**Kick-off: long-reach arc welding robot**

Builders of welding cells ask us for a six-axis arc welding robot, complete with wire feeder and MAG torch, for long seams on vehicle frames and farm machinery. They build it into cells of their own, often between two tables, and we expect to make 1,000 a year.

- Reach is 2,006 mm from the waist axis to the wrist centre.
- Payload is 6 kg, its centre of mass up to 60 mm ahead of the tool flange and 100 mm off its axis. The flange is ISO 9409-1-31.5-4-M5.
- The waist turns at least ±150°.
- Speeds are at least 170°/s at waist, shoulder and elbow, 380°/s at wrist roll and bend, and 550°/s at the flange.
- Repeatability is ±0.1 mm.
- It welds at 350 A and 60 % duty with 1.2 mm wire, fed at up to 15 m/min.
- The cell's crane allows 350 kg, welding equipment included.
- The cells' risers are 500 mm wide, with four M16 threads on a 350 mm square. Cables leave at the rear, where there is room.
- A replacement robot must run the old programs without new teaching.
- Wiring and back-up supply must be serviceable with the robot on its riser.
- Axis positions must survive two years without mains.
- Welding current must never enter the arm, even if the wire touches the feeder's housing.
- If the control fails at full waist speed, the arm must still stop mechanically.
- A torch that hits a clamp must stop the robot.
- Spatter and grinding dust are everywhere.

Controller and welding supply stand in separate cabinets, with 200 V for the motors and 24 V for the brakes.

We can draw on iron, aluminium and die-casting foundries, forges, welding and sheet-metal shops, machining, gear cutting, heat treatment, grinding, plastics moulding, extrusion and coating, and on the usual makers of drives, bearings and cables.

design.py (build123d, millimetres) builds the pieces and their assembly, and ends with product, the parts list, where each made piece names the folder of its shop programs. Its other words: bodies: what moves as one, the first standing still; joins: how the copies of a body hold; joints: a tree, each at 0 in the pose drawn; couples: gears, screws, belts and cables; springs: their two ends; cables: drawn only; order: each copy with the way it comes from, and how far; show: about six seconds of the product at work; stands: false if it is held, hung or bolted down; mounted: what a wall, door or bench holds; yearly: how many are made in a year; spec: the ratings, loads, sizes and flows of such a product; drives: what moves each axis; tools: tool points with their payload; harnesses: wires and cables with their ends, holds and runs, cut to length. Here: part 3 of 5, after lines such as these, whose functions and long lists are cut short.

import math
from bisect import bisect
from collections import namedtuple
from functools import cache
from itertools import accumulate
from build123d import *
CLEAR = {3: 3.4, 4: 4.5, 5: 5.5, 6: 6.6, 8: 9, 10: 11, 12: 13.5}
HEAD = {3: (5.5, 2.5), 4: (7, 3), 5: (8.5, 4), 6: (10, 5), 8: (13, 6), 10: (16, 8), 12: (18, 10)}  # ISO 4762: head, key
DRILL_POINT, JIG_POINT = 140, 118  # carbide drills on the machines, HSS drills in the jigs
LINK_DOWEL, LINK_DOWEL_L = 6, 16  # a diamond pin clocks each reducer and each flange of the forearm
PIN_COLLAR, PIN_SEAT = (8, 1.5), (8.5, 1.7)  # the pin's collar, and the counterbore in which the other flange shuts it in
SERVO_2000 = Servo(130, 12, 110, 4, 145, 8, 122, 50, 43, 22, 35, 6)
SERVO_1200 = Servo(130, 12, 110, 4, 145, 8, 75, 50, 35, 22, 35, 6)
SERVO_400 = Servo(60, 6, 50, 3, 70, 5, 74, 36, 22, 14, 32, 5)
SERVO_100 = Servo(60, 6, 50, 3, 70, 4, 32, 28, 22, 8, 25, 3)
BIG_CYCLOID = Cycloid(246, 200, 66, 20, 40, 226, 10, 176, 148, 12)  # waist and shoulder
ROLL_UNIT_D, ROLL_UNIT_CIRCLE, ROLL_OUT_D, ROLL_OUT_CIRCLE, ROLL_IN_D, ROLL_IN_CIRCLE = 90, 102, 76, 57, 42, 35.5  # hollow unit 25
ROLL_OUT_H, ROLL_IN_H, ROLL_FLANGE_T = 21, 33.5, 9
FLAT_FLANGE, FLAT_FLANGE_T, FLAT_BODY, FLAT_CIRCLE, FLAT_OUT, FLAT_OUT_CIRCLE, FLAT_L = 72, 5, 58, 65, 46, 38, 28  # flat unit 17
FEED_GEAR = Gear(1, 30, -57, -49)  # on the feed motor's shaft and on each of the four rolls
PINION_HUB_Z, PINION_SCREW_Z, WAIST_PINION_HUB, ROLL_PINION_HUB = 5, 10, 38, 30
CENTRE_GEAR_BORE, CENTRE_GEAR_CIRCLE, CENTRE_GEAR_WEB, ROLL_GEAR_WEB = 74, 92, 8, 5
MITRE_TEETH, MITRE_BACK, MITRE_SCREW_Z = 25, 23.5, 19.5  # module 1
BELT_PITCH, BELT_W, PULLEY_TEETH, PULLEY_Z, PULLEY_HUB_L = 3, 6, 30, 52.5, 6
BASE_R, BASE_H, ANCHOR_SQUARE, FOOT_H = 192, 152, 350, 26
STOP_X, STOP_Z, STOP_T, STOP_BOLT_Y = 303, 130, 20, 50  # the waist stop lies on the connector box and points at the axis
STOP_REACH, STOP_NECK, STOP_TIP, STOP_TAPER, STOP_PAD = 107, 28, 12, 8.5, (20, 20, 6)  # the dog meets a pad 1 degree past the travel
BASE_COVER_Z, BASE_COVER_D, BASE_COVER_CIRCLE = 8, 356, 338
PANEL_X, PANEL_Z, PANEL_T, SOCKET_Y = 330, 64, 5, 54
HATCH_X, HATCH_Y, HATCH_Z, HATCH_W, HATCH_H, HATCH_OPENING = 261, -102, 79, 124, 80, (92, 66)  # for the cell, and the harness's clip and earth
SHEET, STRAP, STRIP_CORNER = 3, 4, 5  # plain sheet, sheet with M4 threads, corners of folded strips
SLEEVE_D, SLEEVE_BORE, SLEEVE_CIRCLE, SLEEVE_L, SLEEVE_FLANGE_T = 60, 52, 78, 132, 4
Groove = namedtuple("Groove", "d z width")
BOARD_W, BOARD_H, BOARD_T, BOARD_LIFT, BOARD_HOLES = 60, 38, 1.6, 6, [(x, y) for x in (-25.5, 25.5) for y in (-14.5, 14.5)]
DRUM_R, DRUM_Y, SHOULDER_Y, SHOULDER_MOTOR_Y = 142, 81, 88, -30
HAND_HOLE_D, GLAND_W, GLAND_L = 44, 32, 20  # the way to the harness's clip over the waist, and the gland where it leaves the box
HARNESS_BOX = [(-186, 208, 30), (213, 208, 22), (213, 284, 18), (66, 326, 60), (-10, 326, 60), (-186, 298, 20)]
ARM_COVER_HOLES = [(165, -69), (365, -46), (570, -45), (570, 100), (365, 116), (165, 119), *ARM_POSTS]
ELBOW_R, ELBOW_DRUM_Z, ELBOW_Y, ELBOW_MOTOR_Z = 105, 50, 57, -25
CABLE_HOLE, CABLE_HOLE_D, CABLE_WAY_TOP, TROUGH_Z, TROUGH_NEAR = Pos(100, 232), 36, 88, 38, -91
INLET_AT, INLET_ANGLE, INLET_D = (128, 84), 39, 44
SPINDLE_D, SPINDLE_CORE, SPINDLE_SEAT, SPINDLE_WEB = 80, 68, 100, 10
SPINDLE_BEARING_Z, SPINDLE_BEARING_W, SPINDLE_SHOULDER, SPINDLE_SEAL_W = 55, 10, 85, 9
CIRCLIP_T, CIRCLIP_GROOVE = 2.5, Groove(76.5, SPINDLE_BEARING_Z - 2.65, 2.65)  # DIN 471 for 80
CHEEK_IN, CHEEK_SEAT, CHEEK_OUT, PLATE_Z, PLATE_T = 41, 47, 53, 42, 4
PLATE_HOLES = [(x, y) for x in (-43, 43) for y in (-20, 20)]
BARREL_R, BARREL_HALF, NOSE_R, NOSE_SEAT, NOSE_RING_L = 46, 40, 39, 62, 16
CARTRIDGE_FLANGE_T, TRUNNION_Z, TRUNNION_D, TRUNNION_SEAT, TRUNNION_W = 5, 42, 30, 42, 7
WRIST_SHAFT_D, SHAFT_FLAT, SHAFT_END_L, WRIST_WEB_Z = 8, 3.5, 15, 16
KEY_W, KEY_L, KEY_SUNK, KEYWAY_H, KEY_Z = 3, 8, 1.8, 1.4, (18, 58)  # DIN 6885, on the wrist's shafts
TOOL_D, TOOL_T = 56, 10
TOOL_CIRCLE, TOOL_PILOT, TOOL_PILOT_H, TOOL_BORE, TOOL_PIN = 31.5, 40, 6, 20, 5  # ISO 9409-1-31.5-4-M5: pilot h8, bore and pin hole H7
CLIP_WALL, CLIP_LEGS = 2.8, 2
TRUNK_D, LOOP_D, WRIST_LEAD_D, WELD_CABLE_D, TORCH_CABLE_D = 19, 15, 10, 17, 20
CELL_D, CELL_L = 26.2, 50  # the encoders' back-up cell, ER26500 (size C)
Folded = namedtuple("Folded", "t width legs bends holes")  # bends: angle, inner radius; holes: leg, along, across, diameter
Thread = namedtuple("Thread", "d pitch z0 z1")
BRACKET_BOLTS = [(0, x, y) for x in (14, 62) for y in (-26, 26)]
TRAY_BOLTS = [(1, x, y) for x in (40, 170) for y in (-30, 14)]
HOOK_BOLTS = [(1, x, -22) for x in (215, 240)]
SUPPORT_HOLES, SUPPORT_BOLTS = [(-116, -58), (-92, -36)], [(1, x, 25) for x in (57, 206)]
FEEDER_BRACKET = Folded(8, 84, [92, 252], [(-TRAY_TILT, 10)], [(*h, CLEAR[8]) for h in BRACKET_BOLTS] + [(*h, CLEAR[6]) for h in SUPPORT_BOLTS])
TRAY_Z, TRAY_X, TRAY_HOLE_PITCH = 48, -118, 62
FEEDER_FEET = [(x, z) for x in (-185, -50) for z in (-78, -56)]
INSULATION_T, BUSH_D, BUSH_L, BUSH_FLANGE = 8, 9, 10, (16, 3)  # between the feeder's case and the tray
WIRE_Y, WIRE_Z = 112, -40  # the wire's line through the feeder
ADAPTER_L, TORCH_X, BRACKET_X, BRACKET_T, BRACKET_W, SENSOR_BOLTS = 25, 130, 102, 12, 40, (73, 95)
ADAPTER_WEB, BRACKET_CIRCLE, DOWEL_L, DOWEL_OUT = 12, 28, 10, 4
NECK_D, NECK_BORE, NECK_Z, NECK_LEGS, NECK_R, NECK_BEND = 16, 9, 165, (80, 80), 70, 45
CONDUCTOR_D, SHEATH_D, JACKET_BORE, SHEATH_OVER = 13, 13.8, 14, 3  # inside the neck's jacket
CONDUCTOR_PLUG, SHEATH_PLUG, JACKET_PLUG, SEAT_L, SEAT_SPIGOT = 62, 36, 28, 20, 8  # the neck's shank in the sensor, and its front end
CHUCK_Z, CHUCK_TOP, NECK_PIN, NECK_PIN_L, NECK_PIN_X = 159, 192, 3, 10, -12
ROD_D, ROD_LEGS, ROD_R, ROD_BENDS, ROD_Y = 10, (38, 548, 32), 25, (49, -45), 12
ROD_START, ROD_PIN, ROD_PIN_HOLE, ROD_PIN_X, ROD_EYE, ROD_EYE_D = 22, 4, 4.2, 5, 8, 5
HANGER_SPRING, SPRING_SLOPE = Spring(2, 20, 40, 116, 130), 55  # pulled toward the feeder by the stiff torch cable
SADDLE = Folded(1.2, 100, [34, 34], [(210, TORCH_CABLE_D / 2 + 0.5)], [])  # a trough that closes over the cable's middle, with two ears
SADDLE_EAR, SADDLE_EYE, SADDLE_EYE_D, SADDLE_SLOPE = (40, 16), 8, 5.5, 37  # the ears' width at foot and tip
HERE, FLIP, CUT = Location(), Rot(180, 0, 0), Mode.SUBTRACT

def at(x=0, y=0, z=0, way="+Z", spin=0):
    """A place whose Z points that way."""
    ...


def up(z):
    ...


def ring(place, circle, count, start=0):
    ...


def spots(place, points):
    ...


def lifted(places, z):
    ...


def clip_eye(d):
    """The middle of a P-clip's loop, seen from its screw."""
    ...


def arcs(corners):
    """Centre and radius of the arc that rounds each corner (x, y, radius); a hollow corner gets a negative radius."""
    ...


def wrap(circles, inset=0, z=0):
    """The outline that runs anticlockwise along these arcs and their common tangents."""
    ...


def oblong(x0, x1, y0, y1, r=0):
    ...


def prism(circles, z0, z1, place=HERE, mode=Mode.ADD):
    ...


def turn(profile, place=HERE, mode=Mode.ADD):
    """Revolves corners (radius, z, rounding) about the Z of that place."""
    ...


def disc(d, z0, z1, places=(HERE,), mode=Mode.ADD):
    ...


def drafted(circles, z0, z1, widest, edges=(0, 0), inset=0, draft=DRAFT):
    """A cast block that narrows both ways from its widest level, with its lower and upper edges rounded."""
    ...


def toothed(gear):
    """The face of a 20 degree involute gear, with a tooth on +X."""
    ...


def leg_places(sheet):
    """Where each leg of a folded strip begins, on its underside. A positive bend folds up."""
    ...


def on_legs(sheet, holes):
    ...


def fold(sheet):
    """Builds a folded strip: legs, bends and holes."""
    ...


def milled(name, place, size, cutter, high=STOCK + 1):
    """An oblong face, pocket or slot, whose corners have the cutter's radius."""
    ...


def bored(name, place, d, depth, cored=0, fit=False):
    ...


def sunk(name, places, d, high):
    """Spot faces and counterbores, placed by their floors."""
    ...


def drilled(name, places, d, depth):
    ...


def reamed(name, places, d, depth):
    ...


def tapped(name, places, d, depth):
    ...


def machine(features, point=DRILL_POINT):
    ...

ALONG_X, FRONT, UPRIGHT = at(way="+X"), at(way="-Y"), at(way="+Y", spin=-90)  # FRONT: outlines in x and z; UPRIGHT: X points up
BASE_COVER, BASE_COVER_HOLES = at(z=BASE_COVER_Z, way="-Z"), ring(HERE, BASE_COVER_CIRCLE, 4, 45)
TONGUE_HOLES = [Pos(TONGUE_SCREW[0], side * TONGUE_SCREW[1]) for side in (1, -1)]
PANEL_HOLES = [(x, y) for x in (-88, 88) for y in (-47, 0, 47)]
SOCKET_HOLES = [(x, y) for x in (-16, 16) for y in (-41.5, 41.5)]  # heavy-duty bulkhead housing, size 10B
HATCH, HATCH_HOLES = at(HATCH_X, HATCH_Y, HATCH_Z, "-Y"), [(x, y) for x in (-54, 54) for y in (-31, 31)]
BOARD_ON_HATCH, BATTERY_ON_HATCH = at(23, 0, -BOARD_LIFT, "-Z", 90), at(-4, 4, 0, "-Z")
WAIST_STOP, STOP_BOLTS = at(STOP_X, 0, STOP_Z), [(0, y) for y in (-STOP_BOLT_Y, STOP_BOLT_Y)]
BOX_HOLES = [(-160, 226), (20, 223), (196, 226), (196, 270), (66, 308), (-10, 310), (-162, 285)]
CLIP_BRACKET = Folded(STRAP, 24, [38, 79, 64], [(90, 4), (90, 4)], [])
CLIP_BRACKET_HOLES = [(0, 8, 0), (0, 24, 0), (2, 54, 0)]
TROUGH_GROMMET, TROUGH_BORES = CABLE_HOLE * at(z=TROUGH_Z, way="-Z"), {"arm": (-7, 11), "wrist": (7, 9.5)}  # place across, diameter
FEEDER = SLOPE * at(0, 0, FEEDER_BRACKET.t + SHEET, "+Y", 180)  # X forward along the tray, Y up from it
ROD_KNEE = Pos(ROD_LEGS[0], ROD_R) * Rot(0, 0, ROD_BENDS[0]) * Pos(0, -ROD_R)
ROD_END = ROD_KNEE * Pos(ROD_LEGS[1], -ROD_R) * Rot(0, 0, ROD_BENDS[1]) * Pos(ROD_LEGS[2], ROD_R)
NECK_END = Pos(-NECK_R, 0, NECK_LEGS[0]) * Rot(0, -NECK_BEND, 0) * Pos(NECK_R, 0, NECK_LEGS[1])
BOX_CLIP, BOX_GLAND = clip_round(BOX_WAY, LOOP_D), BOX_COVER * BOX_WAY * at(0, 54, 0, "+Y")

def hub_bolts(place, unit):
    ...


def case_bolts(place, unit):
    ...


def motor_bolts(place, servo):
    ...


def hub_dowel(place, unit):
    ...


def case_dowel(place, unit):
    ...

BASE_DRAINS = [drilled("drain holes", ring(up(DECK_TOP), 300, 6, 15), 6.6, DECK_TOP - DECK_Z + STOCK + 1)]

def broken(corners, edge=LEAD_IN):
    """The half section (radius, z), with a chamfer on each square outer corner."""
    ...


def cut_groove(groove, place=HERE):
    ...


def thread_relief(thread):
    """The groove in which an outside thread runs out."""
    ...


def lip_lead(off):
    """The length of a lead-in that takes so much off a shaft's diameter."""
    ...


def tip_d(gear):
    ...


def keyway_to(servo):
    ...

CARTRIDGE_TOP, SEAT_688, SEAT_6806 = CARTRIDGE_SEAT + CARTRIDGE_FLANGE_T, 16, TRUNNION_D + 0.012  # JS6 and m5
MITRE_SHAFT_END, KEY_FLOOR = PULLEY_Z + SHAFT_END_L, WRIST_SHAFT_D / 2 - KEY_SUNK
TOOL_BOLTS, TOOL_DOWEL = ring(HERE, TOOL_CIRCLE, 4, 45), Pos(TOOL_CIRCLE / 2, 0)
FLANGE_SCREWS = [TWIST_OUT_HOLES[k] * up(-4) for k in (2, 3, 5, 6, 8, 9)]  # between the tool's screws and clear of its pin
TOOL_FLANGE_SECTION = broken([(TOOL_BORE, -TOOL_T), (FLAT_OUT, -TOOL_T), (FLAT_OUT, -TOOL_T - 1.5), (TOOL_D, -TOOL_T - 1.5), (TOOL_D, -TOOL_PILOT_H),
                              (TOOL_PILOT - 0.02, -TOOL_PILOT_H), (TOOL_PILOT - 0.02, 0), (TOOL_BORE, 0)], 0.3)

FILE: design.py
TOOL_FLANGE_FEATURES = [sunk("counterbores", FLANGE_SCREWS, 6, 4.5), drilled("screw holes", FLANGE_SCREWS, CLEAR[3], TOOL_T - 3.5),
                        tapped("tool screws", TOOL_BOLTS, 5, TOOL_T), reamed("dowel hole", [TOOL_DOWEL], TOOL_PIN, 7)]


def make_tool_flange():
    with BuildPart() as flange:
        turn(TOOL_FLANGE_SECTION)
        machine(TOOL_FLANGE_FEATURES)
    return flange.part


ADAPTER_SKIRT = TOOL_PILOT_H - 0.5
ADAPTER_SECTION = broken([(0, -ADAPTER_SKIRT), (TOOL_D, -ADAPTER_SKIRT), (TOOL_D, ADAPTER_L), (0, ADAPTER_L)], 1)
ADAPTER_SCREWS, BRACKET_SCREWS = lifted(TOOL_BOLTS, ADAPTER_WEB), ring(up(ADAPTER_L), BRACKET_CIRCLE, 4)
BRACKET_DOWELS = spots(up(ADAPTER_L), [(0, 0), (22, 0)])
ADAPTER_FEATURES = [sunk("counterbores", ADAPTER_SCREWS, 10, ADAPTER_L - ADAPTER_WEB + 0.5),
                    drilled("flange screws", ADAPTER_SCREWS, CLEAR[5], ADAPTER_WEB + 0.5),
                    tapped("bracket screws", BRACKET_SCREWS, 5, 14.5),
                    reamed("bracket dowels", BRACKET_DOWELS, TOOL_PIN, DOWEL_L - DOWEL_OUT + 0.5),
                    bored("recess for the flange's pilot", FLIP * up(ADAPTER_SKIRT), TOOL_PILOT, ADAPTER_SKIRT, fit=True),
                    reamed("dowel hole", [TOOL_DOWEL * FLIP], TOOL_PIN, DOWEL_OUT + 0.5)]


def make_torch_adapter():  # insulates the torch from the arm: no screw or pin passes from one face to the other
    with BuildPart() as adapter:
        turn(ADAPTER_SECTION)
        machine(ADAPTER_FEATURES)
    return adapter.part


DIFFUSER_D, DIFFUSER_L, TIP_THREAD_L, GAS_HOLE_Z, INSULATOR_LIP = 13, 24, 8, 11, 3
DIFFUSER_THREAD, HOLDER_THREAD, NOZZLE_THREAD = Thread(10, 1, 2, 12), Thread(20, 1, -14, -SHEATH_OVER), Thread(20, 1, -16, 6)
DIFFUSER_SECTION = broken([(5, -DIFFUSER_THREAD.z1), (DIFFUSER_THREAD.d, -DIFFUSER_THREAD.z1), (DIFFUSER_THREAD.d, 0), (DIFFUSER_D, 0),
                           (DIFFUSER_D, INSULATOR_LIP), (16, INSULATOR_LIP), (16, 5), (DIFFUSER_D, 5), (DIFFUSER_D, DIFFUSER_L), (5, DIFFUSER_L)],
                          0.3)
DIFFUSER_FEATURES = [*(milled("spanner flat", at(0, 5.5 * s, GAS_HOLE_Z, way), (18, 10), 6, 1.5) for s, way in ((1, "+Y"), (-1, "-Y"))),
                     drilled("gas holes", [at(0, 5.5, GAS_HOLE_Z, "+Y")], 3, 12)]


def make_gas_diffuser():  # its collar traps the ceramic insulator against the nozzle holder
    with BuildPart() as diffuser:
        turn(DIFFUSER_SECTION)
        cut_groove(thread_relief(DIFFUSER_THREAD), FLIP)
        disc(6, DIFFUSER_L - TIP_THREAD_L - 2, DIFFUSER_L, mode=CUT)  # M6 for the contact tip
        machine(DIFFUSER_FEATURES)
    return diffuser.part


SOLDER_SEAT = NECK_D + 0.08
HOLDER_SECTION = broken([(SOLDER_SEAT, -22), (23, -22), (23, -16), (HOLDER_THREAD.d, -16), (HOLDER_THREAD.d, HOLDER_THREAD.z1),
                         (SOLDER_SEAT, HOLDER_THREAD.z1)], 0.3)
NECK_COLLAR_SECTION = broken([(SOLDER_SEAT, 0), (30, 0), (30, 5), (20, 5), (20, 12), (SOLDER_SEAT, 12)], 0.3)
NECK_COLLAR_FEATURES = [reamed("dowel hole", [at(NECK_PIN_X, way="-Z")], NECK_PIN, 6)]
NOZZLE_GROOVE = Groove(22.2, -10, 1.1)
NOZZLE_SECTION = broken([(19, -16), (23, -16), (23, 38), (17, 62), (14, 62), (14, 48), (19, 34)], 0.3)


SEAT_THREAD_L, SEAT_PILOT = DIFFUSER_THREAD.z1 + 2, DIFFUSER_THREAD.d - DIFFUSER_THREAD.pitch
SEAT_PILOT_L = SEAT_THREAD_L + 2 + SEAT_PILOT / 2 / math.tan(math.radians(DRILL_POINT / 2))  # to the drill's point
DIFFUSER_SEAT_SECTION = broken([(6.5, -SEAT_L - SEAT_SPIGOT), (NECK_BORE - 0.1, -SEAT_L - SEAT_SPIGOT), (NECK_BORE - 0.1, -SEAT_L),
                                (CONDUCTOR_D, -SEAT_L), (CONDUCTOR_D, 0), (6.5, 0)], 0.3)


def make_diffuser_seat():  # the conductor's threaded front end
    with BuildPart() as seat:
        turn(DIFFUSER_SEAT_SECTION)
        turn([(0, -SEAT_PILOT_L), (SEAT_PILOT / 2, -SEAT_THREAD_L - 2), (SEAT_PILOT / 2, 0), (0, 0)], mode=CUT)
        disc(DIFFUSER_THREAD.d, -SEAT_THREAD_L, 0, mode=CUT)
    return seat.part


def make_nozzle_holder():  # on the neck's dead jacket, which takes the nozzle's heat
    with BuildPart() as holder:
        turn(HOLDER_SECTION)
        cut_groove(thread_relief(HOLDER_THREAD))
    return holder.part


def make_neck_collar():  # seats the neck on the chuck, and its dowel sets the way that the neck points
    with BuildPart() as collar:
        turn(NECK_COLLAR_SECTION)
        machine(NECK_COLLAR_FEATURES)
    return collar.part


def make_gas_nozzle():
    with BuildPart() as nozzle:
        turn(NOZZLE_SECTION)
        cut_groove(NOZZLE_GROOVE, FLIP)
        disc(NOZZLE_THREAD.d, NOZZLE_THREAD.z0, NOZZLE_THREAD.z1, mode=CUT)
    return nozzle.part


# ================================================================ bent, milled and moulded pieces
# Jacket and conductor are cut straight and get their soldered ends. The sheathed conductor is slid in, and then all three are bent as one
Tube = namedtuple("Tube", "d bore before after")  # how far it runs on before and after the neck's two legs
CONDUCTOR, SHEATH = Tube(CONDUCTOR_D, NECK_BORE, CONDUCTOR_PLUG, -SEAT_L), Tube(SHEATH_D, CONDUCTOR_D, SHEATH_PLUG, 0)
JACKET = Tube(NECK_D, JACKET_BORE, JACKET_PLUG, -SHEATH_OVER)


def sweep_neck(tube):
    with BuildLine() as path:
        FilletPolyline((0, 0, -tube.before), (0, 0, NECK_LEGS[0] + NECK_R * math.tan(math.radians(NECK_BEND / 2))),
                       (NECK_END * up(tube.after)).position, radius=NECK_R)
    return Solid.sweep(up(-tube.before) * Face(Wire.make_circle(tube.d / 2), [Wire.make_circle(tube.bore / 2)]), path.wire())


PLUG_EASE = 1.2  # off the diameter of the conductor's end, which enters an O-ring


def ease_plug():
    r = CONDUCTOR_D / 2
    turn([(r - PLUG_EASE / 2, 0), (r + 1, 0), (r + 1, lip_lead(PLUG_EASE)), (r, lip_lead(PLUG_EASE))], up(-CONDUCTOR_PLUG), CUT)


def make_torch_neck():  # the conductor
    with BuildPart() as neck:
        add(sweep_neck(CONDUCTOR))
        ease_plug()
    return neck.part


def make_neck_sheath():
    with BuildPart() as sheath:
        add(sweep_neck(SHEATH))
    return sheath.part


def make_neck_jacket():
    with BuildPart() as jacket:
        add(sweep_neck(JACKET))
    return jacket.part


def make_hanger_rod():
    leads = [ROD_R * math.tan(math.radians(abs(angle) / 2)) for angle in ROD_BENDS]
    with BuildPart() as rod:
        with BuildLine() as path:
            FilletPolyline((0, 0, 0), (ROD_LEGS[0] + leads[0], 0, 0), (ROD_KNEE * Pos(ROD_LEGS[1] + leads[1], 0)).position, ROD_END.position,
                           radius=ROD_R)
        with BuildSketch(Plane.YZ):
            Circle(ROD_D / 2)
        sweep(path=path.line)
        disc(ROD_PIN_HOLE, -ROD_D, ROD_D, [at(ROD_START - ROD_PIN_X, way="+Y")], CUT)
        disc(ROD_EYE_D, -ROD_D, ROD_D, [ROD_END * Pos(-ROD_EYE, 0)], CUT)
    return rod.part

def make_hanger_spring():
    with BuildPart() as spring:
        disc(HANGER_SPRING.outer, 0, HANGER_SPRING.fitted)
        disc(HANGER_SPRING.outer - 2 * HANGER_SPRING.wire, 0, HANGER_SPRING.fitted, mode=CUT)
    return spring.part


HANGER_FOOT_OUTLINE, HANGER_FOOT_H = oblong(-14, 24, -38, 38, 6), 25
HANGER_BOLTS, ROD_SCREWS = spots(up(HANGER_FOOT_H), [(0, y) for _, _, y in BRACKET_BOLTS[:2]]), spots(up(HANGER_FOOT_H), [(-4, 0), (14, 0)])
HANGER_FOOT_FEATURES = [drilled("bolt holes", HANGER_BOLTS, CLEAR[8], HANGER_FOOT_H + 0.5), tapped("set screws", ROD_SCREWS, 5, 10),
                        reamed("rod bore", [at(-14, 0, ROD_Y, "-X")], ROD_D + 0.03, 38.5),
                        reamed("cross pin", [at(ROD_PIN_X, 0, HANGER_FOOT_H)], ROD_PIN, HANGER_FOOT_H + 1)]


def make_hanger_foot():
    with BuildPart() as foot:
        prism(HANGER_FOOT_OUTLINE, 0, HANGER_FOOT_H)
        machine(HANGER_FOOT_FEATURES)
    return foot.part


BRACKET_BEND_R, BRACKET_SLANT, BRACKET_KNEE = 24, 24, (BRACKET_X - BRACKET_T / 2, ADAPTER_L + BRACKET_T / 2)
TORCH_BRACKET_LINE = [(-24, BRACKET_KNEE[1]), (BRACKET_KNEE[0] - BRACKET_SLANT, BRACKET_KNEE[1]), (BRACKET_KNEE[0], BRACKET_KNEE[1] + BRACKET_SLANT),
                      (BRACKET_KNEE[0], 104)]
TORCH_BRACKET_FEATURES = [drilled("adapter screws", [p * FLIP for p in BRACKET_SCREWS], CLEAR[5], BRACKET_T + 0.5),
                          reamed("dowel holes", [p * FLIP for p in BRACKET_DOWELS], TOOL_PIN, BRACKET_T + 0.5),
                          drilled("sensor screws", [at(BRACKET_X, 0, z, "+X") for z in SENSOR_BOLTS], CLEAR[6], BRACKET_T + 0.5)]


def make_torch_bracket():
    with BuildPart() as bracket:
        with BuildLine(Plane.XZ) as path:
            FilletPolyline(*TORCH_BRACKET_LINE, radius=BRACKET_BEND_R)
        with BuildSketch(Plane(path.line @ 0, (0, 1, 0), (1, 0, 0))):
            Rectangle(BRACKET_W, BRACKET_T)
        sweep(path=path.line)
        machine(TORCH_BRACKET_FEATURES)
    return bracket.part


INSULATION_OUTLINE = oblong(-214, -30, -8, 90, 5)
INSULATION = FEEDER * at(way="+Y")
INSULATION_FEATURES = [sunk("bush holes", spots(up(INSULATION_T + 0.3) * FLIP, FEEDER_FEET), BUSH_D + 0.2, INSULATION_T + 0.5),
                       sunk("room for the tray's screw heads", spots(FLIP * up(-6.5), [(-x, z) for _, x, z in TRAY_BOLTS if z < 0]), 12, 6.5)]


def make_feeder_insulation():  # keeps welding current out of the arm if the wire touches the feeder's case
    with BuildPart() as plate:
        prism(INSULATION_OUTLINE, 0, INSULATION_T)
        machine(INSULATION_FEATURES)
    return plate.part


# ================================================================ sheet pieces
PANEL_FEATURES = [tapped("socket screws", [Pos(s * SOCKET_Y + x, y, PANEL_T) for s in (-1, 1) for x, y in SOCKET_HOLES], 4, PANEL_T)]
HATCH_FEATURES = [tapped("board screws", [p * up(-BOARD_LIFT - PANEL_T) * FLIP for p in spots(BOARD_ON_HATCH, BOARD_HOLES)], 3, PANEL_T),
                  tapped("battery clip screw", [BATTERY_ON_HATCH * up(-PANEL_T) * FLIP], 4, PANEL_T)]


def make_connector_plate():
    with BuildPart() as plate:
        prism(oblong(-97, 97, -56, 56, 6), 0, PANEL_T)
        for side in (-1, 1):
            prism(oblong(-18, 18, -30, 30, 3), 0, PANEL_T, Pos(side * SOCKET_Y, 0), CUT)
        disc(CLEAR[5], 0, PANEL_T, spots(HERE, PANEL_HOLES), CUT)
        machine(PANEL_FEATURES)
    return plate.part


def make_service_hatch():  # carries the cell and its board, and comes away on their lead with the back-up unbroken
    with BuildPart() as hatch:
        prism(oblong(-HATCH_W / 2, HATCH_W / 2, -HATCH_H / 2, HATCH_H / 2, 6), 0, PANEL_T)
        disc(CLEAR[5], 0, PANEL_T, spots(HERE, HATCH_HOLES), CUT)
        machine(HATCH_FEATURES)
    return hatch.part


STOP_SHOULDER = (STOP_NECK - STOP_TIP) / 2 / math.tan(math.radians(STOP_TAPER)) - STOP_REACH
STOP_HALF = [(18, STOP_BOLT_Y + 18, 6), (-20, STOP_BOLT_Y + 18, 6), (-20, STOP_NECK / 2, 8), (STOP_SHOULDER, STOP_NECK / 2, 20),
             (-STOP_REACH, STOP_TIP / 2, 2)]
STOP_OUTLINE = STOP_HALF + [(x, -y, r) for x, y, r in reversed(STOP_HALF)]
WAIST_STOP_FEATURES = [drilled("screw holes", spots(up(STOP_T), STOP_BOLTS), CLEAR[12], STOP_T + 0.5)]


# In a hard overrun the neck bends at about 28 kN, which puts 130 MPa on the dog. It takes up the 850 J of the loaded arm at full speed
# within 10 degrees of the waist, and is then replaced
def make_waist_stop():
    with BuildPart() as stop:
        prism(arcs(STOP_OUTLINE), 0, STOP_T)
        machine(WAIST_STOP_FEATURES)
    return stop.part


def make_base_cover():  # shuts the cable room and the connector box from below, and stays on when the harness is changed
    with BuildPart() as cover:
        disc(BASE_COVER_D, 0, SHEET)
        prism(oblong(120, 210, -67, 67), 0, SHEET)
        prism(oblong(BASE_R + 7, PANEL_X - 13, -92, 92, 8), 0, SHEET)
        disc(CLEAR[4], 0, SHEET, BASE_COVER_HOLES + TONGUE_HOLES, CUT)
        disc(20, 0, SHEET, [Pos(p.position.X, -p.position.Y) for p in BASE_DRAINS[0].places], CUT)  # the deck's drains drip through
    return cover.part


BOX_COVER_FEATURES = [tapped("clip screw", [BOX_CLIP], 4, STRAP)]


def make_box_cover():
    with BuildPart() as cover:
        extrude(Face(wrap(arcs(HARNESS_BOX), 7)), STRAP, dir=(0, 0, 1))
        disc(CLEAR[5], 0, STRAP, spots(HERE, BOX_HOLES), CUT)
        machine(BOX_COVER_FEATURES)
    return cover.part


def make_arm_cover():
    with BuildPart() as cover:
        prism(arcs([(155, -79, 6), (270, -54, 300), (580, -53, 6), (580, 107, 6), (330, 127, 1500), (155, 127, 6)]), 0, SHEET)
        disc(CLEAR[5], 0, SHEET, spots(HERE, ARM_COVER_HOLES), CUT)
    return cover.part


MOTOR_PLATE_FEATURES = [tapped("motor screws", motor_bolts(up(PLATE_T), SERVO_100), 4, PLATE_T)]


@cache
def make_motor_plate():  # slides in its slots to tension the belt
    with BuildPart() as plate:
        with BuildSketch():
            RectangleRounded(104, 64, 7)
            Circle(SERVO_100.pilot / 2 + 0.15, mode=CUT)
            with Locations(*PLATE_HOLES):
                SlotOverall(CLEAR[4] + 4, CLEAR[4], mode=CUT)
        extrude(amount=PLATE_T)
        machine(MOTOR_PLATE_FEATURES)
    return plate.part


FEEDER_BRACKET_FEATURES = [tapped("tray and hook screws", lifted(on_legs(FEEDER_BRACKET, TRAY_BOLTS + HOOK_BOLTS), FEEDER_BRACKET.t),
                                  6, FEEDER_BRACKET.t)]
FEEDER_TRAY = Folded(SHEET, 270, [180, 20], [(-90, 3)],
                     [(0, TRAY_Z - z, TRAY_X + x, CLEAR[6]) for _, x, z in TRAY_BOLTS + SUPPORT_BOLTS]
                     + [(0, TRAY_Z - z, TRAY_X - x, BUSH_D + 0.3) for x, z in FEEDER_FEET]
                     + [(1, 11, TRAY_HOLE_PITCH * (k - 1.5), CLEAR[4]) for k in range(4)])
HOOK_HOLES, HOOK_STATIONS = [(0, x - HOOK_BOLTS[0][1] + 12, 0, CLEAR[6]) for _, x, _ in HOOK_BOLTS], (19, 43)
CABLE_HOOK = Folded(STRAP, 44, [52, 52, 8], [(-38, 4), (-135, 32)], HOOK_HOLES + [(1, x, 13, CLEAR[4]) for x in HOOK_STATIONS])
HOOK_CLIPS = [p * at(z=STRAP, spin=-90) for p in on_legs(CABLE_HOOK, [(1, x, -13) for x in HOOK_STATIONS])]
CABLE_HOOK_FEATURES = [tapped("clip screws", HOOK_CLIPS, 4, STRAP)]
CLIP_BRACKET_FEATURES = [tapped("screws", [p * FLIP for p in on_legs(CLIP_BRACKET, CLIP_BRACKET_HOLES)], 4, STRAP)]


def make_feeder_bracket():
    with BuildPart() as bracket:
        fold(FEEDER_BRACKET)
        machine(FEEDER_BRACKET_FEATURES)
    return bracket.part


def make_feeder_tray():
    with BuildPart() as tray:
        fold(FEEDER_TRAY)
    return tray.part


def make_cable_hook():
    with BuildPart() as hook:
        fold(CABLE_HOOK)
        machine(CABLE_HOOK_FEATURES)
    return hook.part


def make_clip_bracket():  # holds the harness over the waist axis
    with BuildPart() as bracket:
        fold(CLIP_BRACKET)
        machine(CLIP_BRACKET_FEATURES)
    return bracket.part


SADDLE_WRAP, SADDLE_R = SADDLE.bends[0]
SADDLE_EARS = [Pos(SADDLE.legs[0], 0) * Rot(0, 0, 180), leg_places(SADDLE)[1]]  # X runs from each ear's foot to its tip
SADDLE_EAR_OUTLINE = [(0, -SADDLE_EAR[0] / 2), (SADDLE.legs[0], -SADDLE_EAR[1] / 2, 8), (SADDLE.legs[0], SADDLE_EAR[1] / 2, 8),
                      (0, SADDLE_EAR[0] / 2)]
SADDLE_BORE = at(SADDLE.legs[0], 0, SADDLE_R + SADDLE.t, "+Y")


def make_hanger_saddle():
    with BuildPart() as saddle:
        with BuildSketch(Plane.YZ.offset(SADDLE.legs[0])):
            Rectangle(SADDLE.width, SADDLE.t, align=(Align.CENTER, Align.MIN))
        revolve(axis=Axis(SADDLE_BORE.position, (0, -1, 0)), revolution_arc=SADDLE_WRAP)
        for ear in SADDLE_EARS:
            prism(arcs(SADDLE_EAR_OUTLINE), 0, SADDLE.t, ear)
            disc(SADDLE_EYE_D, 0, SADDLE.t, [ear * Pos(SADDLE.legs[0] - SADDLE_EYE, 0)], CUT)
    return saddle.part


def make_battery_board():
    with BuildPart() as board:
        prism(oblong(-BOARD_W / 2, BOARD_W / 2, -BOARD_H / 2, BOARD_H / 2), 0, BOARD_T)
        disc(3.2, 0, BOARD_T, spots(HERE, BOARD_HOLES), CUT)
    return board.part


# ================================================================ bought units
def servo_block(servo, z0, z1):
    """A length of the motor's body, relieved at the corners for the flange screws."""
    half, relief = servo.side / 2, servo.circle / 2 / math.sqrt(2) - HEAD[servo.screw][0] * 0.7
    corner = [(half, relief, 1), (relief, relief, HEAD[servo.screw][0] / 2), (relief, half, 1)]
    prism(arcs([(*tuple(Vector(x, y).rotate(Axis.Z, a))[:2], r) for a in range(0, 360, 90) for x, y, r in corner]), z0, z1)


def small_sockets(servo):
    """Mouths of a 60 mm motor's power and encoder sockets; the plugs come out toward their -X.
    The 400 W motor lies in the open, and has sealed ones."""
    x, high, turned = (-12, 10, 180) if servo == SERVO_400 else (10, 3.5, 0)
    return [Pos(x, servo.side / 2 + high, -servo.stator - z) * Rot(0, turned, 0) for z in (servo.brake / 2, servo.brake + servo.encoder / 2)]


def small_socket(servo, k):
    mouth = small_sockets(servo)[k]
    prism(oblong(0, 16, -11, 9, 2) if servo == SERVO_400 else oblong(0, 8, -4, 3.5), -9, 9, mouth)


def large_sockets(servo, spin=0):
    """Seats of a 130 mm motor's angled power and encoder sockets, which turn to suit the leads."""
    return [at(x, servo.side / 2, z - servo.stator - servo.brake, "+Y", spin) for x, z in ((-18, 37), (14, 13))]


LAMP_D, LAMP_L, LAMP = 8, 4, at(-58, 29, -SERVO_1200.stator - SERVO_1200.brake, "-Z")  # the green lamp beside the encoder's cap


@cache
def make_servo_lamp():
    with BuildPart() as lamp:
        turn([(0, -LAMP_L), (LAMP_D / 2, -LAMP_L), (LAMP_D / 2, 5, LAMP_D / 2 - 0.5), (0, 5)])
    return lamp.part


@cache
def make_servo_stator(servo):
    with BuildPart() as stator:
        half = servo.side / 2
        prism(oblong(-half, half, -half, half, servo.side / 12), -servo.flange, 0)
        servo_block(servo, -servo.stator, -servo.flange)
        disc(servo.pilot - 0.03, 0, servo.pilot_h)
        disc(servo.side / 2 + 1, -servo.stator, -servo.flange, mode=CUT)
        disc(servo.shaft + 3.06, -servo.flange, servo.pilot_h, mode=CUT)
        disc(CLEAR[servo.screw], -servo.flange, 0, motor_bolts(HERE, servo), CUT)
    return stator.part


def small_key(z0, z1, mode=Mode.ADD, place=HERE):
    """The key of an 8 mm shaft, or its way in a hub; it lies a quarter turn from the set screw's flat."""
    prism(oblong(-KEY_W / 2, KEY_W / 2, 0, WRIST_SHAFT_D / 2 + KEYWAY_H if mode == CUT else KEY_FLOOR + KEY_W), z0, z1, place, mode)


@cache
def make_servo_rotor(servo):
    with BuildPart() as rotor:
        disc(servo.shaft + 3, -servo.stator - servo.brake - 8, PINION_HUB_Z)
        disc(servo.side / 2, 1 - servo.stator, -servo.flange - 0.1)
        disc(servo.shaft, PINION_HUB_Z, servo.shaft_l)
        if servo.shaft > WRIST_SHAFT_D:
            prism(oblong(0, keyway_to(servo) - 0.3, -servo.key / 2, servo.key / 2), 8, servo.shaft_l - 2)
            disc(6, servo.shaft_l - 14, servo.shaft_l, mode=CUT)
        else:
            prism(oblong(SHAFT_FLAT, 5, -4, 4), 8, servo.shaft_l, mode=CUT)
            small_key(11, servo.shaft_l - 2)
    return rotor.part


@cache
def make_servo_brake(servo):
    with BuildPart() as brake:
        servo_block(servo, -servo.stator - servo.brake, -servo.stator)
        disc(servo.shaft + 3.06, -300, 0, mode=CUT)
        if servo.side > 100:
            disc(10, -7, 0, large_sockets(servo), CUT)
        else:
            small_socket(servo, 0)
        if servo == SERVO_1200:
            disc(LAMP_D, -LAMP_L, 0, [LAMP], CUT)
    return brake.part


@cache
def make_servo_encoder(servo):
    top = -servo.stator - servo.brake
    with BuildPart() as encoder:
        if servo == SERVO_1200:
            turn([(0, top - servo.encoder), (54, top - servo.encoder, 4), (56, top), (0, top)])
            add(drafted(oblong(-28, 28, 40, 76, 4), top - servo.encoder + 7, top, top, (2, 0)))  # connector block
        elif servo == SERVO_2000:
            turn([(0, top - servo.encoder), (43, top - servo.encoder, 5), (45, top - 12), (54, top - 12, 3), (54, top), (0, top)])
        else:
            servo_block(servo, top - servo.encoder, top)
            small_socket(servo, 1)
        disc(servo.shaft + 5, top - 8.1, top, mode=CUT)
    return encoder.part


SOCKET_MOUTH = Pos(14, 0, 14)


@cache
def make_motor_socket():
    with BuildPart() as socket:
        turn([(0, -6), (5, -6), (5, 0), (11, 0), (11, 25, 4), (0, 25)])
        disc(19, -14, 0, [SOCKET_MOUTH * ALONG_X])
    return socket.part


@cache
def make_cycloid_case(unit):
    with BuildPart() as case:
        disc(unit.body - 0.04, 6, unit.length)
        disc(unit.flange, unit.flange_from, unit.flange_to)
        disc(unit.hub + 0.04, 0, unit.length, mode=CUT)
        disc(unit.hub + 10.08, 13.95, unit.length - 7.95, mode=CUT)  # main bearings
        disc(CLEAR[unit.screw], 0, unit.length, case_bolts(HERE, unit), CUT)
        disc(LINK_DOWEL, 0, unit.length, [case_dowel(HERE, unit)], CUT)
    return case.part


def make_waist_case():
    with BuildPart() as case:
        add(make_cycloid_case(BIG_CYCLOID))
        turn([(54.04, 64.05), (95, 64.05), (95, 66), (65, 66), (65, 71), (54.04, 71), (54.04, 69.05), (58.04, 69.05), (58.04, 65.95),
              (54.04, 65.95)])  # input bearing
    return case.part


def make_cycloid_hub(unit, bore):
    with BuildPart() as hub:
        disc(unit.hub - 0.04, 0, unit.length - 2)
        disc(unit.hub + 10, 14, unit.length - 8)
        disc(bore + 0.08, 0, unit.length, mode=CUT)
        disc(unit.hub_screw, 0, 24, hub_bolts(HERE, unit), CUT)
        disc(LINK_DOWEL, 0, LINK_DOWEL_L / 2 + 1, [hub_dowel(HERE, unit)], CUT)
    return hub.part


WAIST_INPUT_D, INPUT_GEAR_D = 80, 35
SHOULDER_INPUT_L, ELBOW_INPUT_L = SHOULDER_Y - SHOULDER_MOTOR_Y - 13, ELBOW_Y - ELBOW_MOTOR_Z - 12


def make_waist_input():
    with BuildPart() as sleeve:
        turn([(33, -68), (WAIST_INPUT_D / 2, -68), (WAIST_INPUT_D / 2, -7.95), (54, -7.95), (54, -6), (58, -6), (58, -3), (54, -3), (54, 0),
              (CENTRE_GEAR_BORE / 2 - 0.02, 0), (CENTRE_GEAR_BORE / 2 - 0.02, 6), (33, 6)])
        disc(6, -8, 0, ring(HERE, CENTRE_GEAR_CIRCLE, 6), CUT)
    return sleeve.part


def make_input_gear(length):
    with BuildPart() as gear:
        disc(INPUT_GEAR_D, PINION_HUB_Z, 44)
        disc(22, 44, length - 12)
        disc(INPUT_GEAR_D, length - 12, length)
        disc(SERVO_1200.shaft, 0, SERVO_1200.shaft_l + 1, mode=CUT)
        prism(oblong(0, keyway_to(SERVO_1200), -SERVO_1200.key / 2, SERVO_1200.key / 2), 0, SERVO_1200.shaft_l + 1, mode=CUT)
        disc(CLEAR[6], 0, length, mode=CUT)
    return gear.part


def make_roll_unit_housing():
    with BuildPart() as housing:
        disc(ROLL_UNIT_D - 0.04, -27.5, ROLL_OUT_H - 3)
        disc(115, 0, ROLL_FLANGE_T)
        disc(ROLL_OUT_D + 0.04, 0, ROLL_OUT_H, mode=CUT)
        disc(ROLL_OUT_D + 6.08, 3.95, 12.05, mode=CUT)  # crossed roller bearing
        disc(ROLL_IN_D + 0.04, -ROLL_IN_H, 0, mode=CUT)
        disc(62, -20.05, -9.95, mode=CUT)
        disc(CLEAR[4], 0, ROLL_FLANGE_T, ring(HERE, ROLL_UNIT_CIRCLE, 12), CUT)
    return housing.part


def make_roll_unit_output():
    with BuildPart() as output:
        disc(ROLL_OUT_D - 0.04, 1 - ROLL_OUT_H, 0)
        disc(ROLL_OUT_D + 6, 4 - ROLL_OUT_H, 12 - ROLL_OUT_H)
        disc(35.1, -ROLL_OUT_H, 0, mode=CUT)
        disc(4, -8, 0, ring(HERE, ROLL_OUT_CIRCLE, 12), CUT)
    return output.part


def make_roll_unit_input():
    with BuildPart() as shaft:
        disc(ROLL_IN_D - 0.04, -ROLL_IN_H, 0)
        disc(61, 10 - ROLL_IN_H, 20 - ROLL_IN_H)  # wave generator
        disc(35, 1 - ROLL_IN_H - ROLL_OUT_H, 0)
        disc(29, -60, 0, mode=CUT)
        disc(3, -6, 0, ring(HERE, ROLL_IN_CIRCLE, 6), CUT)
    return shaft.part


@cache
def make_flat_unit_housing(with_shaft):
    with BuildPart() as housing:
        disc(FLAT_FLANGE - 0.04, 0, FLAT_FLANGE_T)
        disc(FLAT_BODY - 0.04, 0, FLAT_L - 2)
        disc(FLAT_OUT + 0.04, 4, FLAT_L, mode=CUT)
        disc(FLAT_OUT + 5.08, 17.95, 23.05, mode=CUT)  # crossed roller bearing
        disc(16.08 if with_shaft else FLAT_OUT + 0.04, 0, 4, mode=CUT)
        disc(CLEAR[3], 0, FLAT_FLANGE_T, ring(HERE, FLAT_CIRCLE, 8, 22.5), CUT)
    return housing.part


BEND_OUT_HOLES = ring(HERE, FLAT_OUT_CIRCLE, 8, 22.5)


def make_flat_unit_output(holes):
    with BuildPart() as output:
        disc(FLAT_OUT - 0.04, 15, FLAT_L)
        disc(FLAT_OUT + 5, 18, 23)
        disc(3, FLAT_L - 9, FLAT_L, holes, CUT)
    return output.part


END_WASHER, END_WASHER_Z = (3.2, 11, 1), MITRE_SHAFT_END + 0.5  # clear of the shaft's end, so that it clamps the hub on the collar


def make_wave_generator(with_shaft):
    with BuildPart() as generator:
        disc(43, 4.05, 14.95)
        disc(16, 0 if with_shaft else PULLEY_Z - NOSE_SEAT, 5)
        if with_shaft:
            disc(WRIST_SHAFT_D, -SHAFT_END_L - 0.5, 0)
            prism(oblong(SHAFT_FLAT, 5, -4, 4), -SHAFT_END_L - 0.5, 0, mode=CUT)
            small_key(1.5, SHAFT_END_L - 2, place=FLIP)
        else:
            disc(WRIST_SHAFT_D, -SHAFT_END_L, FLAT_L, mode=CUT)
            small_key(-SHAFT_END_L, FLAT_L, CUT)
            disc(END_WASHER[1] + 2, END_WASHER_Z - NOSE_SEAT, FLAT_L, mode=CUT)
    return generator.part


MITRE_SCREW, PULLEY_SCREW = at(SHAFT_FLAT + 4, 0, MITRE_SCREW_Z, "+X"), at(SHAFT_FLAT + 4, 0, PULLEY_HUB_L / 2 + 0.5, "+X")
PULLEY_R = PULLEY_TEETH * BELT_PITCH / math.tau


@cache
def make_mitre_gear():
    """The cones' apex is the origin, and a gap lies toward +X."""
    r, s = MITRE_TEETH / 2, math.sqrt(0.5)
    flank = [(-1.25, 0.5), (-0.5, 0.72), (0, 0.9), (0.5, 1.12), (1.3, 1.55)]  # height over the pitch cone, half of the gap
    gap = [Vector(r + h * s, side * w, r - h * s) for side in (1, -1) for h, w in flank[::side]]
    with BuildPart() as gear:
        turn([(4, 9.5), (7.8, 9.5), (0.7 * (r + s), 0.7 * (r - s)), (r + s, r - s), (r - 2, r + 2), (9, r + 2), (9, MITRE_BACK), (4, MITRE_BACK)])
        with PolarLocations(0, MITRE_TEETH):
            add(Solid.make_loft([Wire.make_polygon([p * f for p in gap]) for f in (0.6, 1.05)], ruled=True), mode=CUT)
        disc(3, -5, 3, [MITRE_SCREW], CUT)
        small_key(0, MITRE_BACK, CUT)
    return gear.part


@cache
def make_pulley():
    land = PULLEY_R - 0.38
    rim = [Vector(land - depth, 0).rotate(Axis.Z, 90 + (k + f) * 360 / PULLEY_TEETH) for k in range(PULLEY_TEETH)
           for f, depth in ((-0.37, 0), (-0.2, 1.28), (0.2, 1.28), (0.37, 0))]
    with BuildPart() as pulley:
        disc(16, 0, PULLEY_HUB_L)
        disc(32, 0, 1, [up(PULLEY_HUB_L), up(PULLEY_HUB_L + BELT_W + 2)])
        extrude(up(PULLEY_HUB_L + 1) * Face(Wire.make_polygon(rim)), BELT_W + 1, dir=(0, 0, 1))
        disc(WRIST_SHAFT_D, 0, 20, mode=CUT)
        disc(3, -5, 2, [PULLEY_SCREW], CUT)
        small_key(0, 20, CUT)
    return pulley.part


@cache
def make_key():
    with BuildPart() as key:
        with BuildSketch():
            SlotOverall(KEY_L, KEY_W, rotation=90)
        extrude(amount=KEY_W)
    return key.part


def make_belt(centres):
    """Round a pulley at the origin and an equal one at x = centres."""
    half = centres + math.pi * PULLEY_R

    def point(s, depth):
        if s >= half:
            return Vector(centres, 0) - point(s - half, depth)
        return Vector(min(s, centres), 0) + Vector(0, PULLEY_R - 0.38 - depth).rotate(Axis.Z, -math.degrees(max(s - centres, 0) / PULLEY_R))

    teeth = [point(k * BELT_PITCH + u, depth) for k in range(round(2 * half / BELT_PITCH))
             for u, depth in ((-1, 0), (-0.45, 1.15), (0.45, 1.15), (1, 0))]
    with BuildPart() as belt:
        extrude(Face(wrap([(0, 0, PULLEY_R + 0.8), (centres, 0, PULLEY_R + 0.8)]), [Wire.make_polygon(teeth)]), BELT_W, dir=(0, 0, 1), clean=False)
    return belt.part


@cache
def make_ring(bore, outside, width):
    """A washer, shim or spacer."""
    with BuildPart() as washer:
        disc(outside, 0, width)
        disc(bore, 0, width, mode=CUT)
    return washer.part


Bearing = namedtuple("Bearing", "bore split outside width")
SPINDLE_BEARING, TRUNNION_BEARING = Bearing(SPINDLE_D, 87, SPINDLE_SEAT, SPINDLE_BEARING_W), Bearing(TRUNNION_D, 34, TRUNNION_SEAT, TRUNNION_W)
SHAFT_BEARING = Bearing(WRIST_SHAFT_D, 10.6, SEAT_688, 5)


def ball_row(bearing, play=0, mode=Mode.ADD):
    race, middle, half = bearing.split / 2 - 0.3 - play, bearing.width / 2, bearing.width / 6 + play
    turn([(race, middle - half), (race + 1, middle - half), (race + 1, middle + half), (race, middle + half)], mode=mode)


@cache
def make_inner_ring(bearing):
    with BuildPart() as race:
        disc(bearing.split, 0, bearing.width)
        ball_row(bearing, 0.05, CUT)
        disc(bearing.bore, 0, bearing.width, mode=CUT)
    return race.part


@cache
def make_outer_ring(bearing):
    with BuildPart() as race:
        disc(bearing.outside, 0, bearing.width)
        disc(bearing.split + 0.1, 0, bearing.width, mode=CUT)
        ball_row(bearing)
    return race.part


def make_o_ring(bore, cord):
    with BuildPart() as seal:
        Torus((bore + cord) / 2, cord / 2)
    return seal.part


def make_circlip():
    with BuildPart() as clip:
        disc(CIRCLIP_GROOVE.d + 10, 0, CIRCLIP_T)
        disc(8, 0, CIRCLIP_T, lugs := spots(HERE, [(43, y) for y in (-7, 7)]))
        disc(3, 0, CIRCLIP_T, lugs, CUT)
        disc(CIRCLIP_GROOVE.d, 0, CIRCLIP_T, mode=CUT)
        prism(oblong(0, 60, -3.5, 3.5), 0, CIRCLIP_T, mode=CUT)
    return clip.part


@cache
def make_insulating_bush():
    with BuildPart() as bush:
        disc(BUSH_FLANGE[0], 0, BUSH_FLANGE[1])
        disc(BUSH_D, -BUSH_L, 0)
        disc(6.3, -BUSH_L, BUSH_FLANGE[1], mode=CUT)
    return bush.part


@cache
def make_stop_pad():
    with BuildPart() as pad:
        Box(*STOP_PAD, align=(Align.CENTER, Align.CENTER, Align.MIN))
    return pad.part


@cache
def make_shaft_seal(shaft, outside, width):
    with BuildPart() as seal:
        r, R, t = shaft / 2, outside / 2 + 0.1, min(1, width / 7)
        turn([(r + t, 0), (R, 0), (R, width), (R - 1.5 * t, width), (R - 1.5 * t, 2 * t), (r + 2.5 * t, 2 * t), (r + 2 * t, width - t),
              (r, width - t), (r, width - 2.5 * t)])
    return seal.part


@cache
def make_screw(d, length):
    with BuildPart() as screw:
        r = HEAD[d][0] / 2
        turn([(0, -length), (0.4 * d, -length), (d / 2, 0.1 * d - length), (d / 2, 0), (r, 0), (r, 0.9 * d), (r - 0.1 * d, d), (0, d)])
        with BuildSketch(Plane.XY.offset(d)):
            RegularPolygon(HEAD[d][1] / 2, 6, major_radius=False)
        extrude(amount=-0.55 * d, mode=CUT)
    return screw.part


@cache
def make_set_screw(d, length):
    with BuildPart() as screw:
        turn([(0, -length), (0.35 * d, -length), (d / 2, 0.15 * d - length), (d / 2, 0), (0, 0)])
        with BuildSketch():
            RegularPolygon(d / 4, 6, major_radius=False)
        extrude(amount=-0.5 * d, mode=CUT)
    return screw.part


@cache
def make_dowel(d, length):
    with BuildPart() as dowel:
        disc(d, 0, length)
        chamfer(dowel.edges().filter_by(GeomType.CIRCLE), d / 10)
    return dowel.part


@cache
def make_diamond_pin():
    """Round where it is pressed in. Its head bears only across X, so it clocks a flange and leaves the centring to the pilot."""
    r, land, seat = LINK_DOWEL / 2, 0.8, LINK_DOWEL_L / 2 - PIN_SEAT[1]
    shank, head, top = r + 0.005, r - 0.005, seat + PIN_COLLAR[1]  # m6 and g6
    with BuildPart() as pin:
        turn([(0, 0), (r - 0.3, 0), (shank, 1), (shank, seat), (PIN_COLLAR[0] / 2, seat), (PIN_COLLAR[0] / 2, top), (head, top),
              (head, LINK_DOWEL_L - 1), (head - 0.4, LINK_DOWEL_L), (0, LINK_DOWEL_L)])
        for side in (HERE, Rot(0, 0, 180)):
            prism(arcs([(land, r), (r - 0.6, 0), (land, -r), (r, -r), (r, r)]), top, LINK_DOWEL_L, side, CUT)
    return pin.part


@cache
def make_lifting_eye():
    with BuildPart() as eye:
        turn([(0, -20.5), (6, -20.5), (6, 0), (15, 0), (15, 3), (9, 10), (0, 10)])
        with Locations(up(28) * FRONT):
            Torus(21, 6)
    return eye.part


@cache
def make_buffer(length):
    with BuildPart() as buffer:
        turn([(0, -10), (4, -10), (4, 0), (15, 0), (14, length, 3), (0, length)])
    return buffer.part


@cache
def make_grommet(hole, bore, length):
    with BuildPart() as grommet:
        r = hole / 2
        turn([(bore / 2, -length), (r + 0.2, -length), (r + 0.2, 0), (r + 2.5, 0), (r + 1.5, 4, 1), (bore / 2, 4)])
    return grommet.part


def make_trough_grommet():
    with BuildPart() as grommet:
        add(make_grommet(CABLE_HOLE_D, 0, 10))
        for y, d in TROUGH_BORES.values():
            disc(d, -10, 4, [Pos(0, y)], CUT)
    return grommet.part


CAST_SQUEEZE, GROMMET_WALL = 0.6, 14  # of rubber in a cored opening; the wall that its lip catches behind


def make_inlet_grommet():
    with BuildPart() as grommet:
        r, bore = INLET_D / 2, LOOP_D
        turn([(bore / 2, -GROMMET_WALL - 4), (r - 1, -GROMMET_WALL - 4), (r + 1.6, -GROMMET_WALL), (r + CAST_SQUEEZE, -GROMMET_WALL),
              (r + CAST_SQUEEZE, 0), (r + 2.5, 0), (r + 1.5, 4, 1), (bore / 2, 4)])
    return grommet.part


def make_box_gland():
    with BuildPart() as gland:
        half, lid = GLAND_W / 2 + CAST_SQUEEZE, LOOP_D / 2 + CLIP_WALL + CAST_SQUEEZE
        prism(arcs([(-half, -half, 3), (half, -half, 3), (half, lid), (-half, lid)]), -GLAND_L, 0)
        disc(LOOP_D, -GLAND_L, 0, mode=CUT)
    return gland.part


@cache
def make_sleeve_bush():
    with BuildPart() as bush:
        r = SLEEVE_BORE / 2
        turn([(r - 4, -12, 2), (r + 0.1, -12), (r + 0.1, 0), (r + 2, 0), (r + 2, 5, 1), (r - 4, 5, 4)])
    return bush.part


Clip = namedtuple("Clip", "name d screw")  # M5 into castings, M4 into sheet


@cache
def make_p_clip(d, screw):
    with BuildPart() as clip:
        disc(d + 2 * CLIP_WALL - 0.2, -6, 6, [clip_eye(d) * FRONT])
        prism(oblong(clip_eye(d).position.X, 7, -6, 6), 0, CLIP_LEGS)
        disc(d, -6, 6, [clip_eye(d) * FRONT], CUT)
        disc(screw + 0.3, 0, CLIP_LEGS, mode=CUT)
    return clip.part


def make_battery():
    with BuildPart() as cell:
        disc(CELL_D, -CELL_L / 2, CELL_L / 2)
    return cell.part


@cache
def make_panel_socket():
    with BuildPart() as socket:
        prism(oblong(-21.5, 21.5, -46.5, 46.5, 4), 0, 4)
        prism(oblong(-21.5, 21.5, -36.5, 36.5, 5), 0, 28)
        prism(oblong(-17, 17, -28, 28, 2), -12, 0)
        disc(7, -41.5, 41.5, [up(18) * FRONT])  # pins of the locking lever
        prism(oblong(-18, 18, -32.5, 32.5, 3), 16, 28, mode=CUT)
        disc(CLEAR[4], 0, 4, spots(HERE, SOCKET_HOLES), CUT)
    return socket.part


FEED_CENTRES = FEED_GEAR.module * FEED_GEAR.teeth
FEED_GEAR_AT = Pos(-116, WIRE_Y - FEED_CENTRES / 2)
FEED_MOTOR_AT = FEED_GEAR_AT * Rot(0, 0, 15) * at(0, 30, -119, "+X")
WIRE_LINE, VALVE_AT, GAS_INLET = at(0, WIRE_Y, WIRE_Z, "+X"), at(0, 36, -62, "+X"), at(-10, WIRE_Y, WIRE_Z)
FEED_GEAR_BOLTS = ring(FEED_GEAR_AT * at(z=-86, way="-Z"), 98, 4, -50)[1:]
FEED_MOTOR_SCREWS = [FEED_MOTOR_AT * Rot(0, 0, a) * Pos(26, 0, 46) * FLIP for a in (30, -90)]
FEED_ROLLS = [FEED_GEAR_AT * Pos(side * FEED_CENTRES, upper * FEED_CENTRES) * Rot(0, 0, (1 - upper) * 180 / FEED_GEAR.teeth)
              for upper in (0, 1) for side in (-1, 1)]  # the pinion turns the lower two, and each of these the one above it

ROLL_BACK, ROLL_FRONT, ROLL_STUD, FEED_SHAFT_D = FEED_GEAR.z0 - 0.2, -33, 8, 10
ROLL_STUDS = lifted(FEED_ROLLS, ROLL_BACK)
FEEDER_THREADS = [at(x, INSULATION_T, z, "-Y") for x, z in FEEDER_FEET]
WELD_TERMINAL, PRESSURE_STEM = Pos(-220, 24, -20) * Rot(0, 0, 28) * at(way="-X"), at(-182, WIRE_Y, WIRE_Z, "+Y")
FEEDER_TOP = [(-34, 140, 12), (-100, 164, 20), (-204, 164, 4)]


def roll_backing(mode=Mode.ADD):
    """The insulating plate behind the live block, with a tub for the gears and a blind boss for each roll's stud."""
    prism(arcs([(-204, 26), (-34, 26), *FEEDER_TOP]), -54, -48, mode=mode)
    prism(oblong(-51, 51, -21, 51, 20), ROLL_BACK - 4, -48, FEED_GEAR_AT, mode)
    disc(16, -15, 0, ROLL_STUDS, mode)


def make_feeder_case():
    with BuildPart() as case:
        prism(arcs([(-204, 8, 3), (-34, 8, 3), *FEEDER_TOP]), -86, -48)
        prism(oblong(-204, -34, 8, 14), -48, 4)
        disc(6, -12, 0, FEEDER_THREADS, CUT)
        disc(5, -6, 0, [at(-178, 52, -86, "-Z")], CUT)
        disc(6, -14, 0, FEED_GEAR_BOLTS, CUT)
        disc(10, -44, -34, [VALVE_AT], CUT)
        disc(tip_d(FEED_GEAR) + 2, -86, -48, [FEED_GEAR_AT], CUT)
        roll_backing(CUT)
    return case.part


def make_feeder_insulator():
    """Keeps the live block off case, motor and valve, and covers it where it leaves the guard: terminal, inlet and outlet."""
    with BuildPart() as insulator:
        roll_backing()
        prism(oblong(-212, -204, 8, 46), -60, -10)
        disc(20, -12, 0, [WELD_TERMINAL])
        prism(oblong(-212, -204, WIRE_Y - 10, WIRE_Y + 10), -54, -30)
        disc(14, -222, -201, [WIRE_LINE])
        disc(26, -34, 14, [WIRE_LINE])
        prism(oblong(-48, 48, -18, 48, 17), ROLL_BACK, -48, FEED_GEAR_AT, CUT)
        disc(tip_d(FEED_GEAR) + 2, -86, -48, [FEED_GEAR_AT], CUT)
        disc(ROLL_STUD, -12, 0, ROLL_STUDS, CUT)
        disc(12, -27, 0, [WELD_TERMINAL], CUT)
        disc(2, -222, -201, [WIRE_LINE], CUT)
        disc(20, -34, 14, [WIRE_LINE], CUT)
        disc(4, 0, 13, [GAS_INLET], CUT)
    return insulator.part


def make_feeder_knob():
    with BuildPart() as knob:
        turn([(0, 60), (5, 60), (5, 52), (13, 52), (12, 84, 3), (0, 84)], PRESSURE_STEM)
    return knob.part


@cache
def make_feed_roll():
    """A grooved roll for 1.2 mm wire, with its gear."""
    r = FEED_CENTRES / 2 - 0.1
    with BuildPart() as roll:
        extrude(up(FEED_GEAR.z0) * toothed(FEED_GEAR), FEED_GEAR.z1 - FEED_GEAR.z0, dir=(0, 0, 1))
        turn([(0, FEED_GEAR.z1), (r - 3, FEED_GEAR.z1), (r - 3, WIRE_Z - 7), (r, WIRE_Z - 7), (r, WIRE_Z - 0.6), (r - 0.7, WIRE_Z), (r, WIRE_Z + 0.6),
              (r, ROLL_FRONT - 0.2), (0, ROLL_FRONT - 0.2)])
        disc(ROLL_STUD + 0.06, ROLL_BACK, ROLL_FRONT, mode=CUT)
    return roll.part


def make_feeder_shaft():
    """The worm wheel and its shaft, which comes out of the gearbox."""
    with BuildPart() as shaft:
        disc(60, -126, -112)
        disc(FEED_SHAFT_D, -136, FEED_GEAR.z1)
        prism(oblong(FEED_SHAFT_D / 2 - 1, 6, -6, 6), -72, FEED_GEAR.z1, mode=CUT)
    return shaft.part


def make_feeder_pinion():
    """Of plastic, so that the live rolls don't reach the motor."""
    with BuildPart() as pinion:
        extrude(up(FEED_GEAR.z0) * toothed(FEED_GEAR), FEED_GEAR.z1 - FEED_GEAR.z0, dir=(0, 0, 1))
        disc(20, -72, FEED_GEAR.z0)
        add(make_feeder_shaft(), mode=CUT)
    return pinion.part


def make_feeder_block():
    """The live block: the rolls' studs and their bridge, the wire's guides and outlet, and the bar from the welding lead's terminal."""
    with BuildPart() as block:
        disc(14, -201, -34, [WIRE_LINE])
        prism(oblong(-56, 56, -10, 40, 10), WIRE_Z, ROLL_FRONT + 5, FEED_GEAR_AT)
        disc(FEED_CENTRES + 2, -50, ROLL_FRONT, FEED_ROLLS, CUT)
        disc(ROLL_STUD, -10, ROLL_FRONT - ROLL_BACK, ROLL_STUDS)
        disc(20, -34, 34, [WIRE_LINE])
        disc(10, 0, 60, [PRESSURE_STEM])
        prism(oblong(-200, -192, 32, WIRE_Y), -44, -12)
        disc(12, -27, 0, [WELD_TERMINAL])
        disc(2, -222, -20, [WIRE_LINE], CUT)
        disc(NECK_BORE, -20, 34, [WIRE_LINE], CUT)
        disc(4, 0, 13, [GAS_INLET], CUT)
    return block.part


def make_feeder_guard():
    with BuildPart() as guard:
        outline = arcs([(-204, 14, 8), (-34, 14, 8), (-34, 140, 12), (-100, 164, 20), (-204, 164, 8)])
        add(drafted(outline, -48, 4, -48, (0, 5), draft=0))
        add(drafted(outline, -48, 1, -48, inset=3, draft=0), mode=CUT)
        disc(14, -222, 0, [WIRE_LINE], CUT)
        disc(10, 0, 54, [PRESSURE_STEM], CUT)
        disc(12, -27, 0, [WELD_TERMINAL], CUT)
    return guard.part


def make_feeder_gearbox():
    with BuildPart() as box:
        turn([(0, -141), (36, -141, 6), (45, -133, 4), (45, -86), (0, -86)], FEED_GEAR_AT)
        disc(14, 0, 35, FEED_GEAR_BOLTS)
        turn([(0, -46), (17, -46, 4), (20, 34, 2), (32, 34), (32, 46), (0, 46)], FEED_MOTOR_AT)
        disc(61, -126.1, -111.9, [FEED_GEAR_AT], CUT)
        disc(FEED_SHAFT_D + 0.06, -136.5, -86, [FEED_GEAR_AT], CUT)
        disc(CLEAR[4], 0, 12, FEED_MOTOR_SCREWS, CUT)
        disc(CLEAR[6], 0, 35, FEED_GEAR_BOLTS, CUT)
        disc(11, 35, 70, FEED_GEAR_BOLTS, CUT)
    return box.part


def make_feeder_motor():
    with BuildPart() as motor:
        turn([(0, 46), (31, 46), (31, 112), (32.5, 112), (32.5, 160, 16), (0, 160)], FEED_MOTOR_AT)
        disc(14, -35, 35, [FEED_MOTOR_AT * up(132) * ALONG_X])  # brush caps
        disc(4, -11, 0, FEED_MOTOR_SCREWS, CUT)
    return motor.part


def make_gas_valve():
    with BuildPart() as valve:
        prism(oblong(-15, 15, -14, 14, 3), -34, 0, VALVE_AT)
        disc(24, 15, 46, [VALVE_AT * up(-17) * ALONG_X])
        disc(14, 0, 34, [VALVE_AT])
        disc(10, -42, -34, [VALVE_AT])
        disc(4, -42, 34, [VALVE_AT], CUT)
    return valve.part


def gas_way():
    """The passage for shielding gas and the wire's liner."""
    disc(NECK_BORE, 0, NECK_Z, mode=CUT)
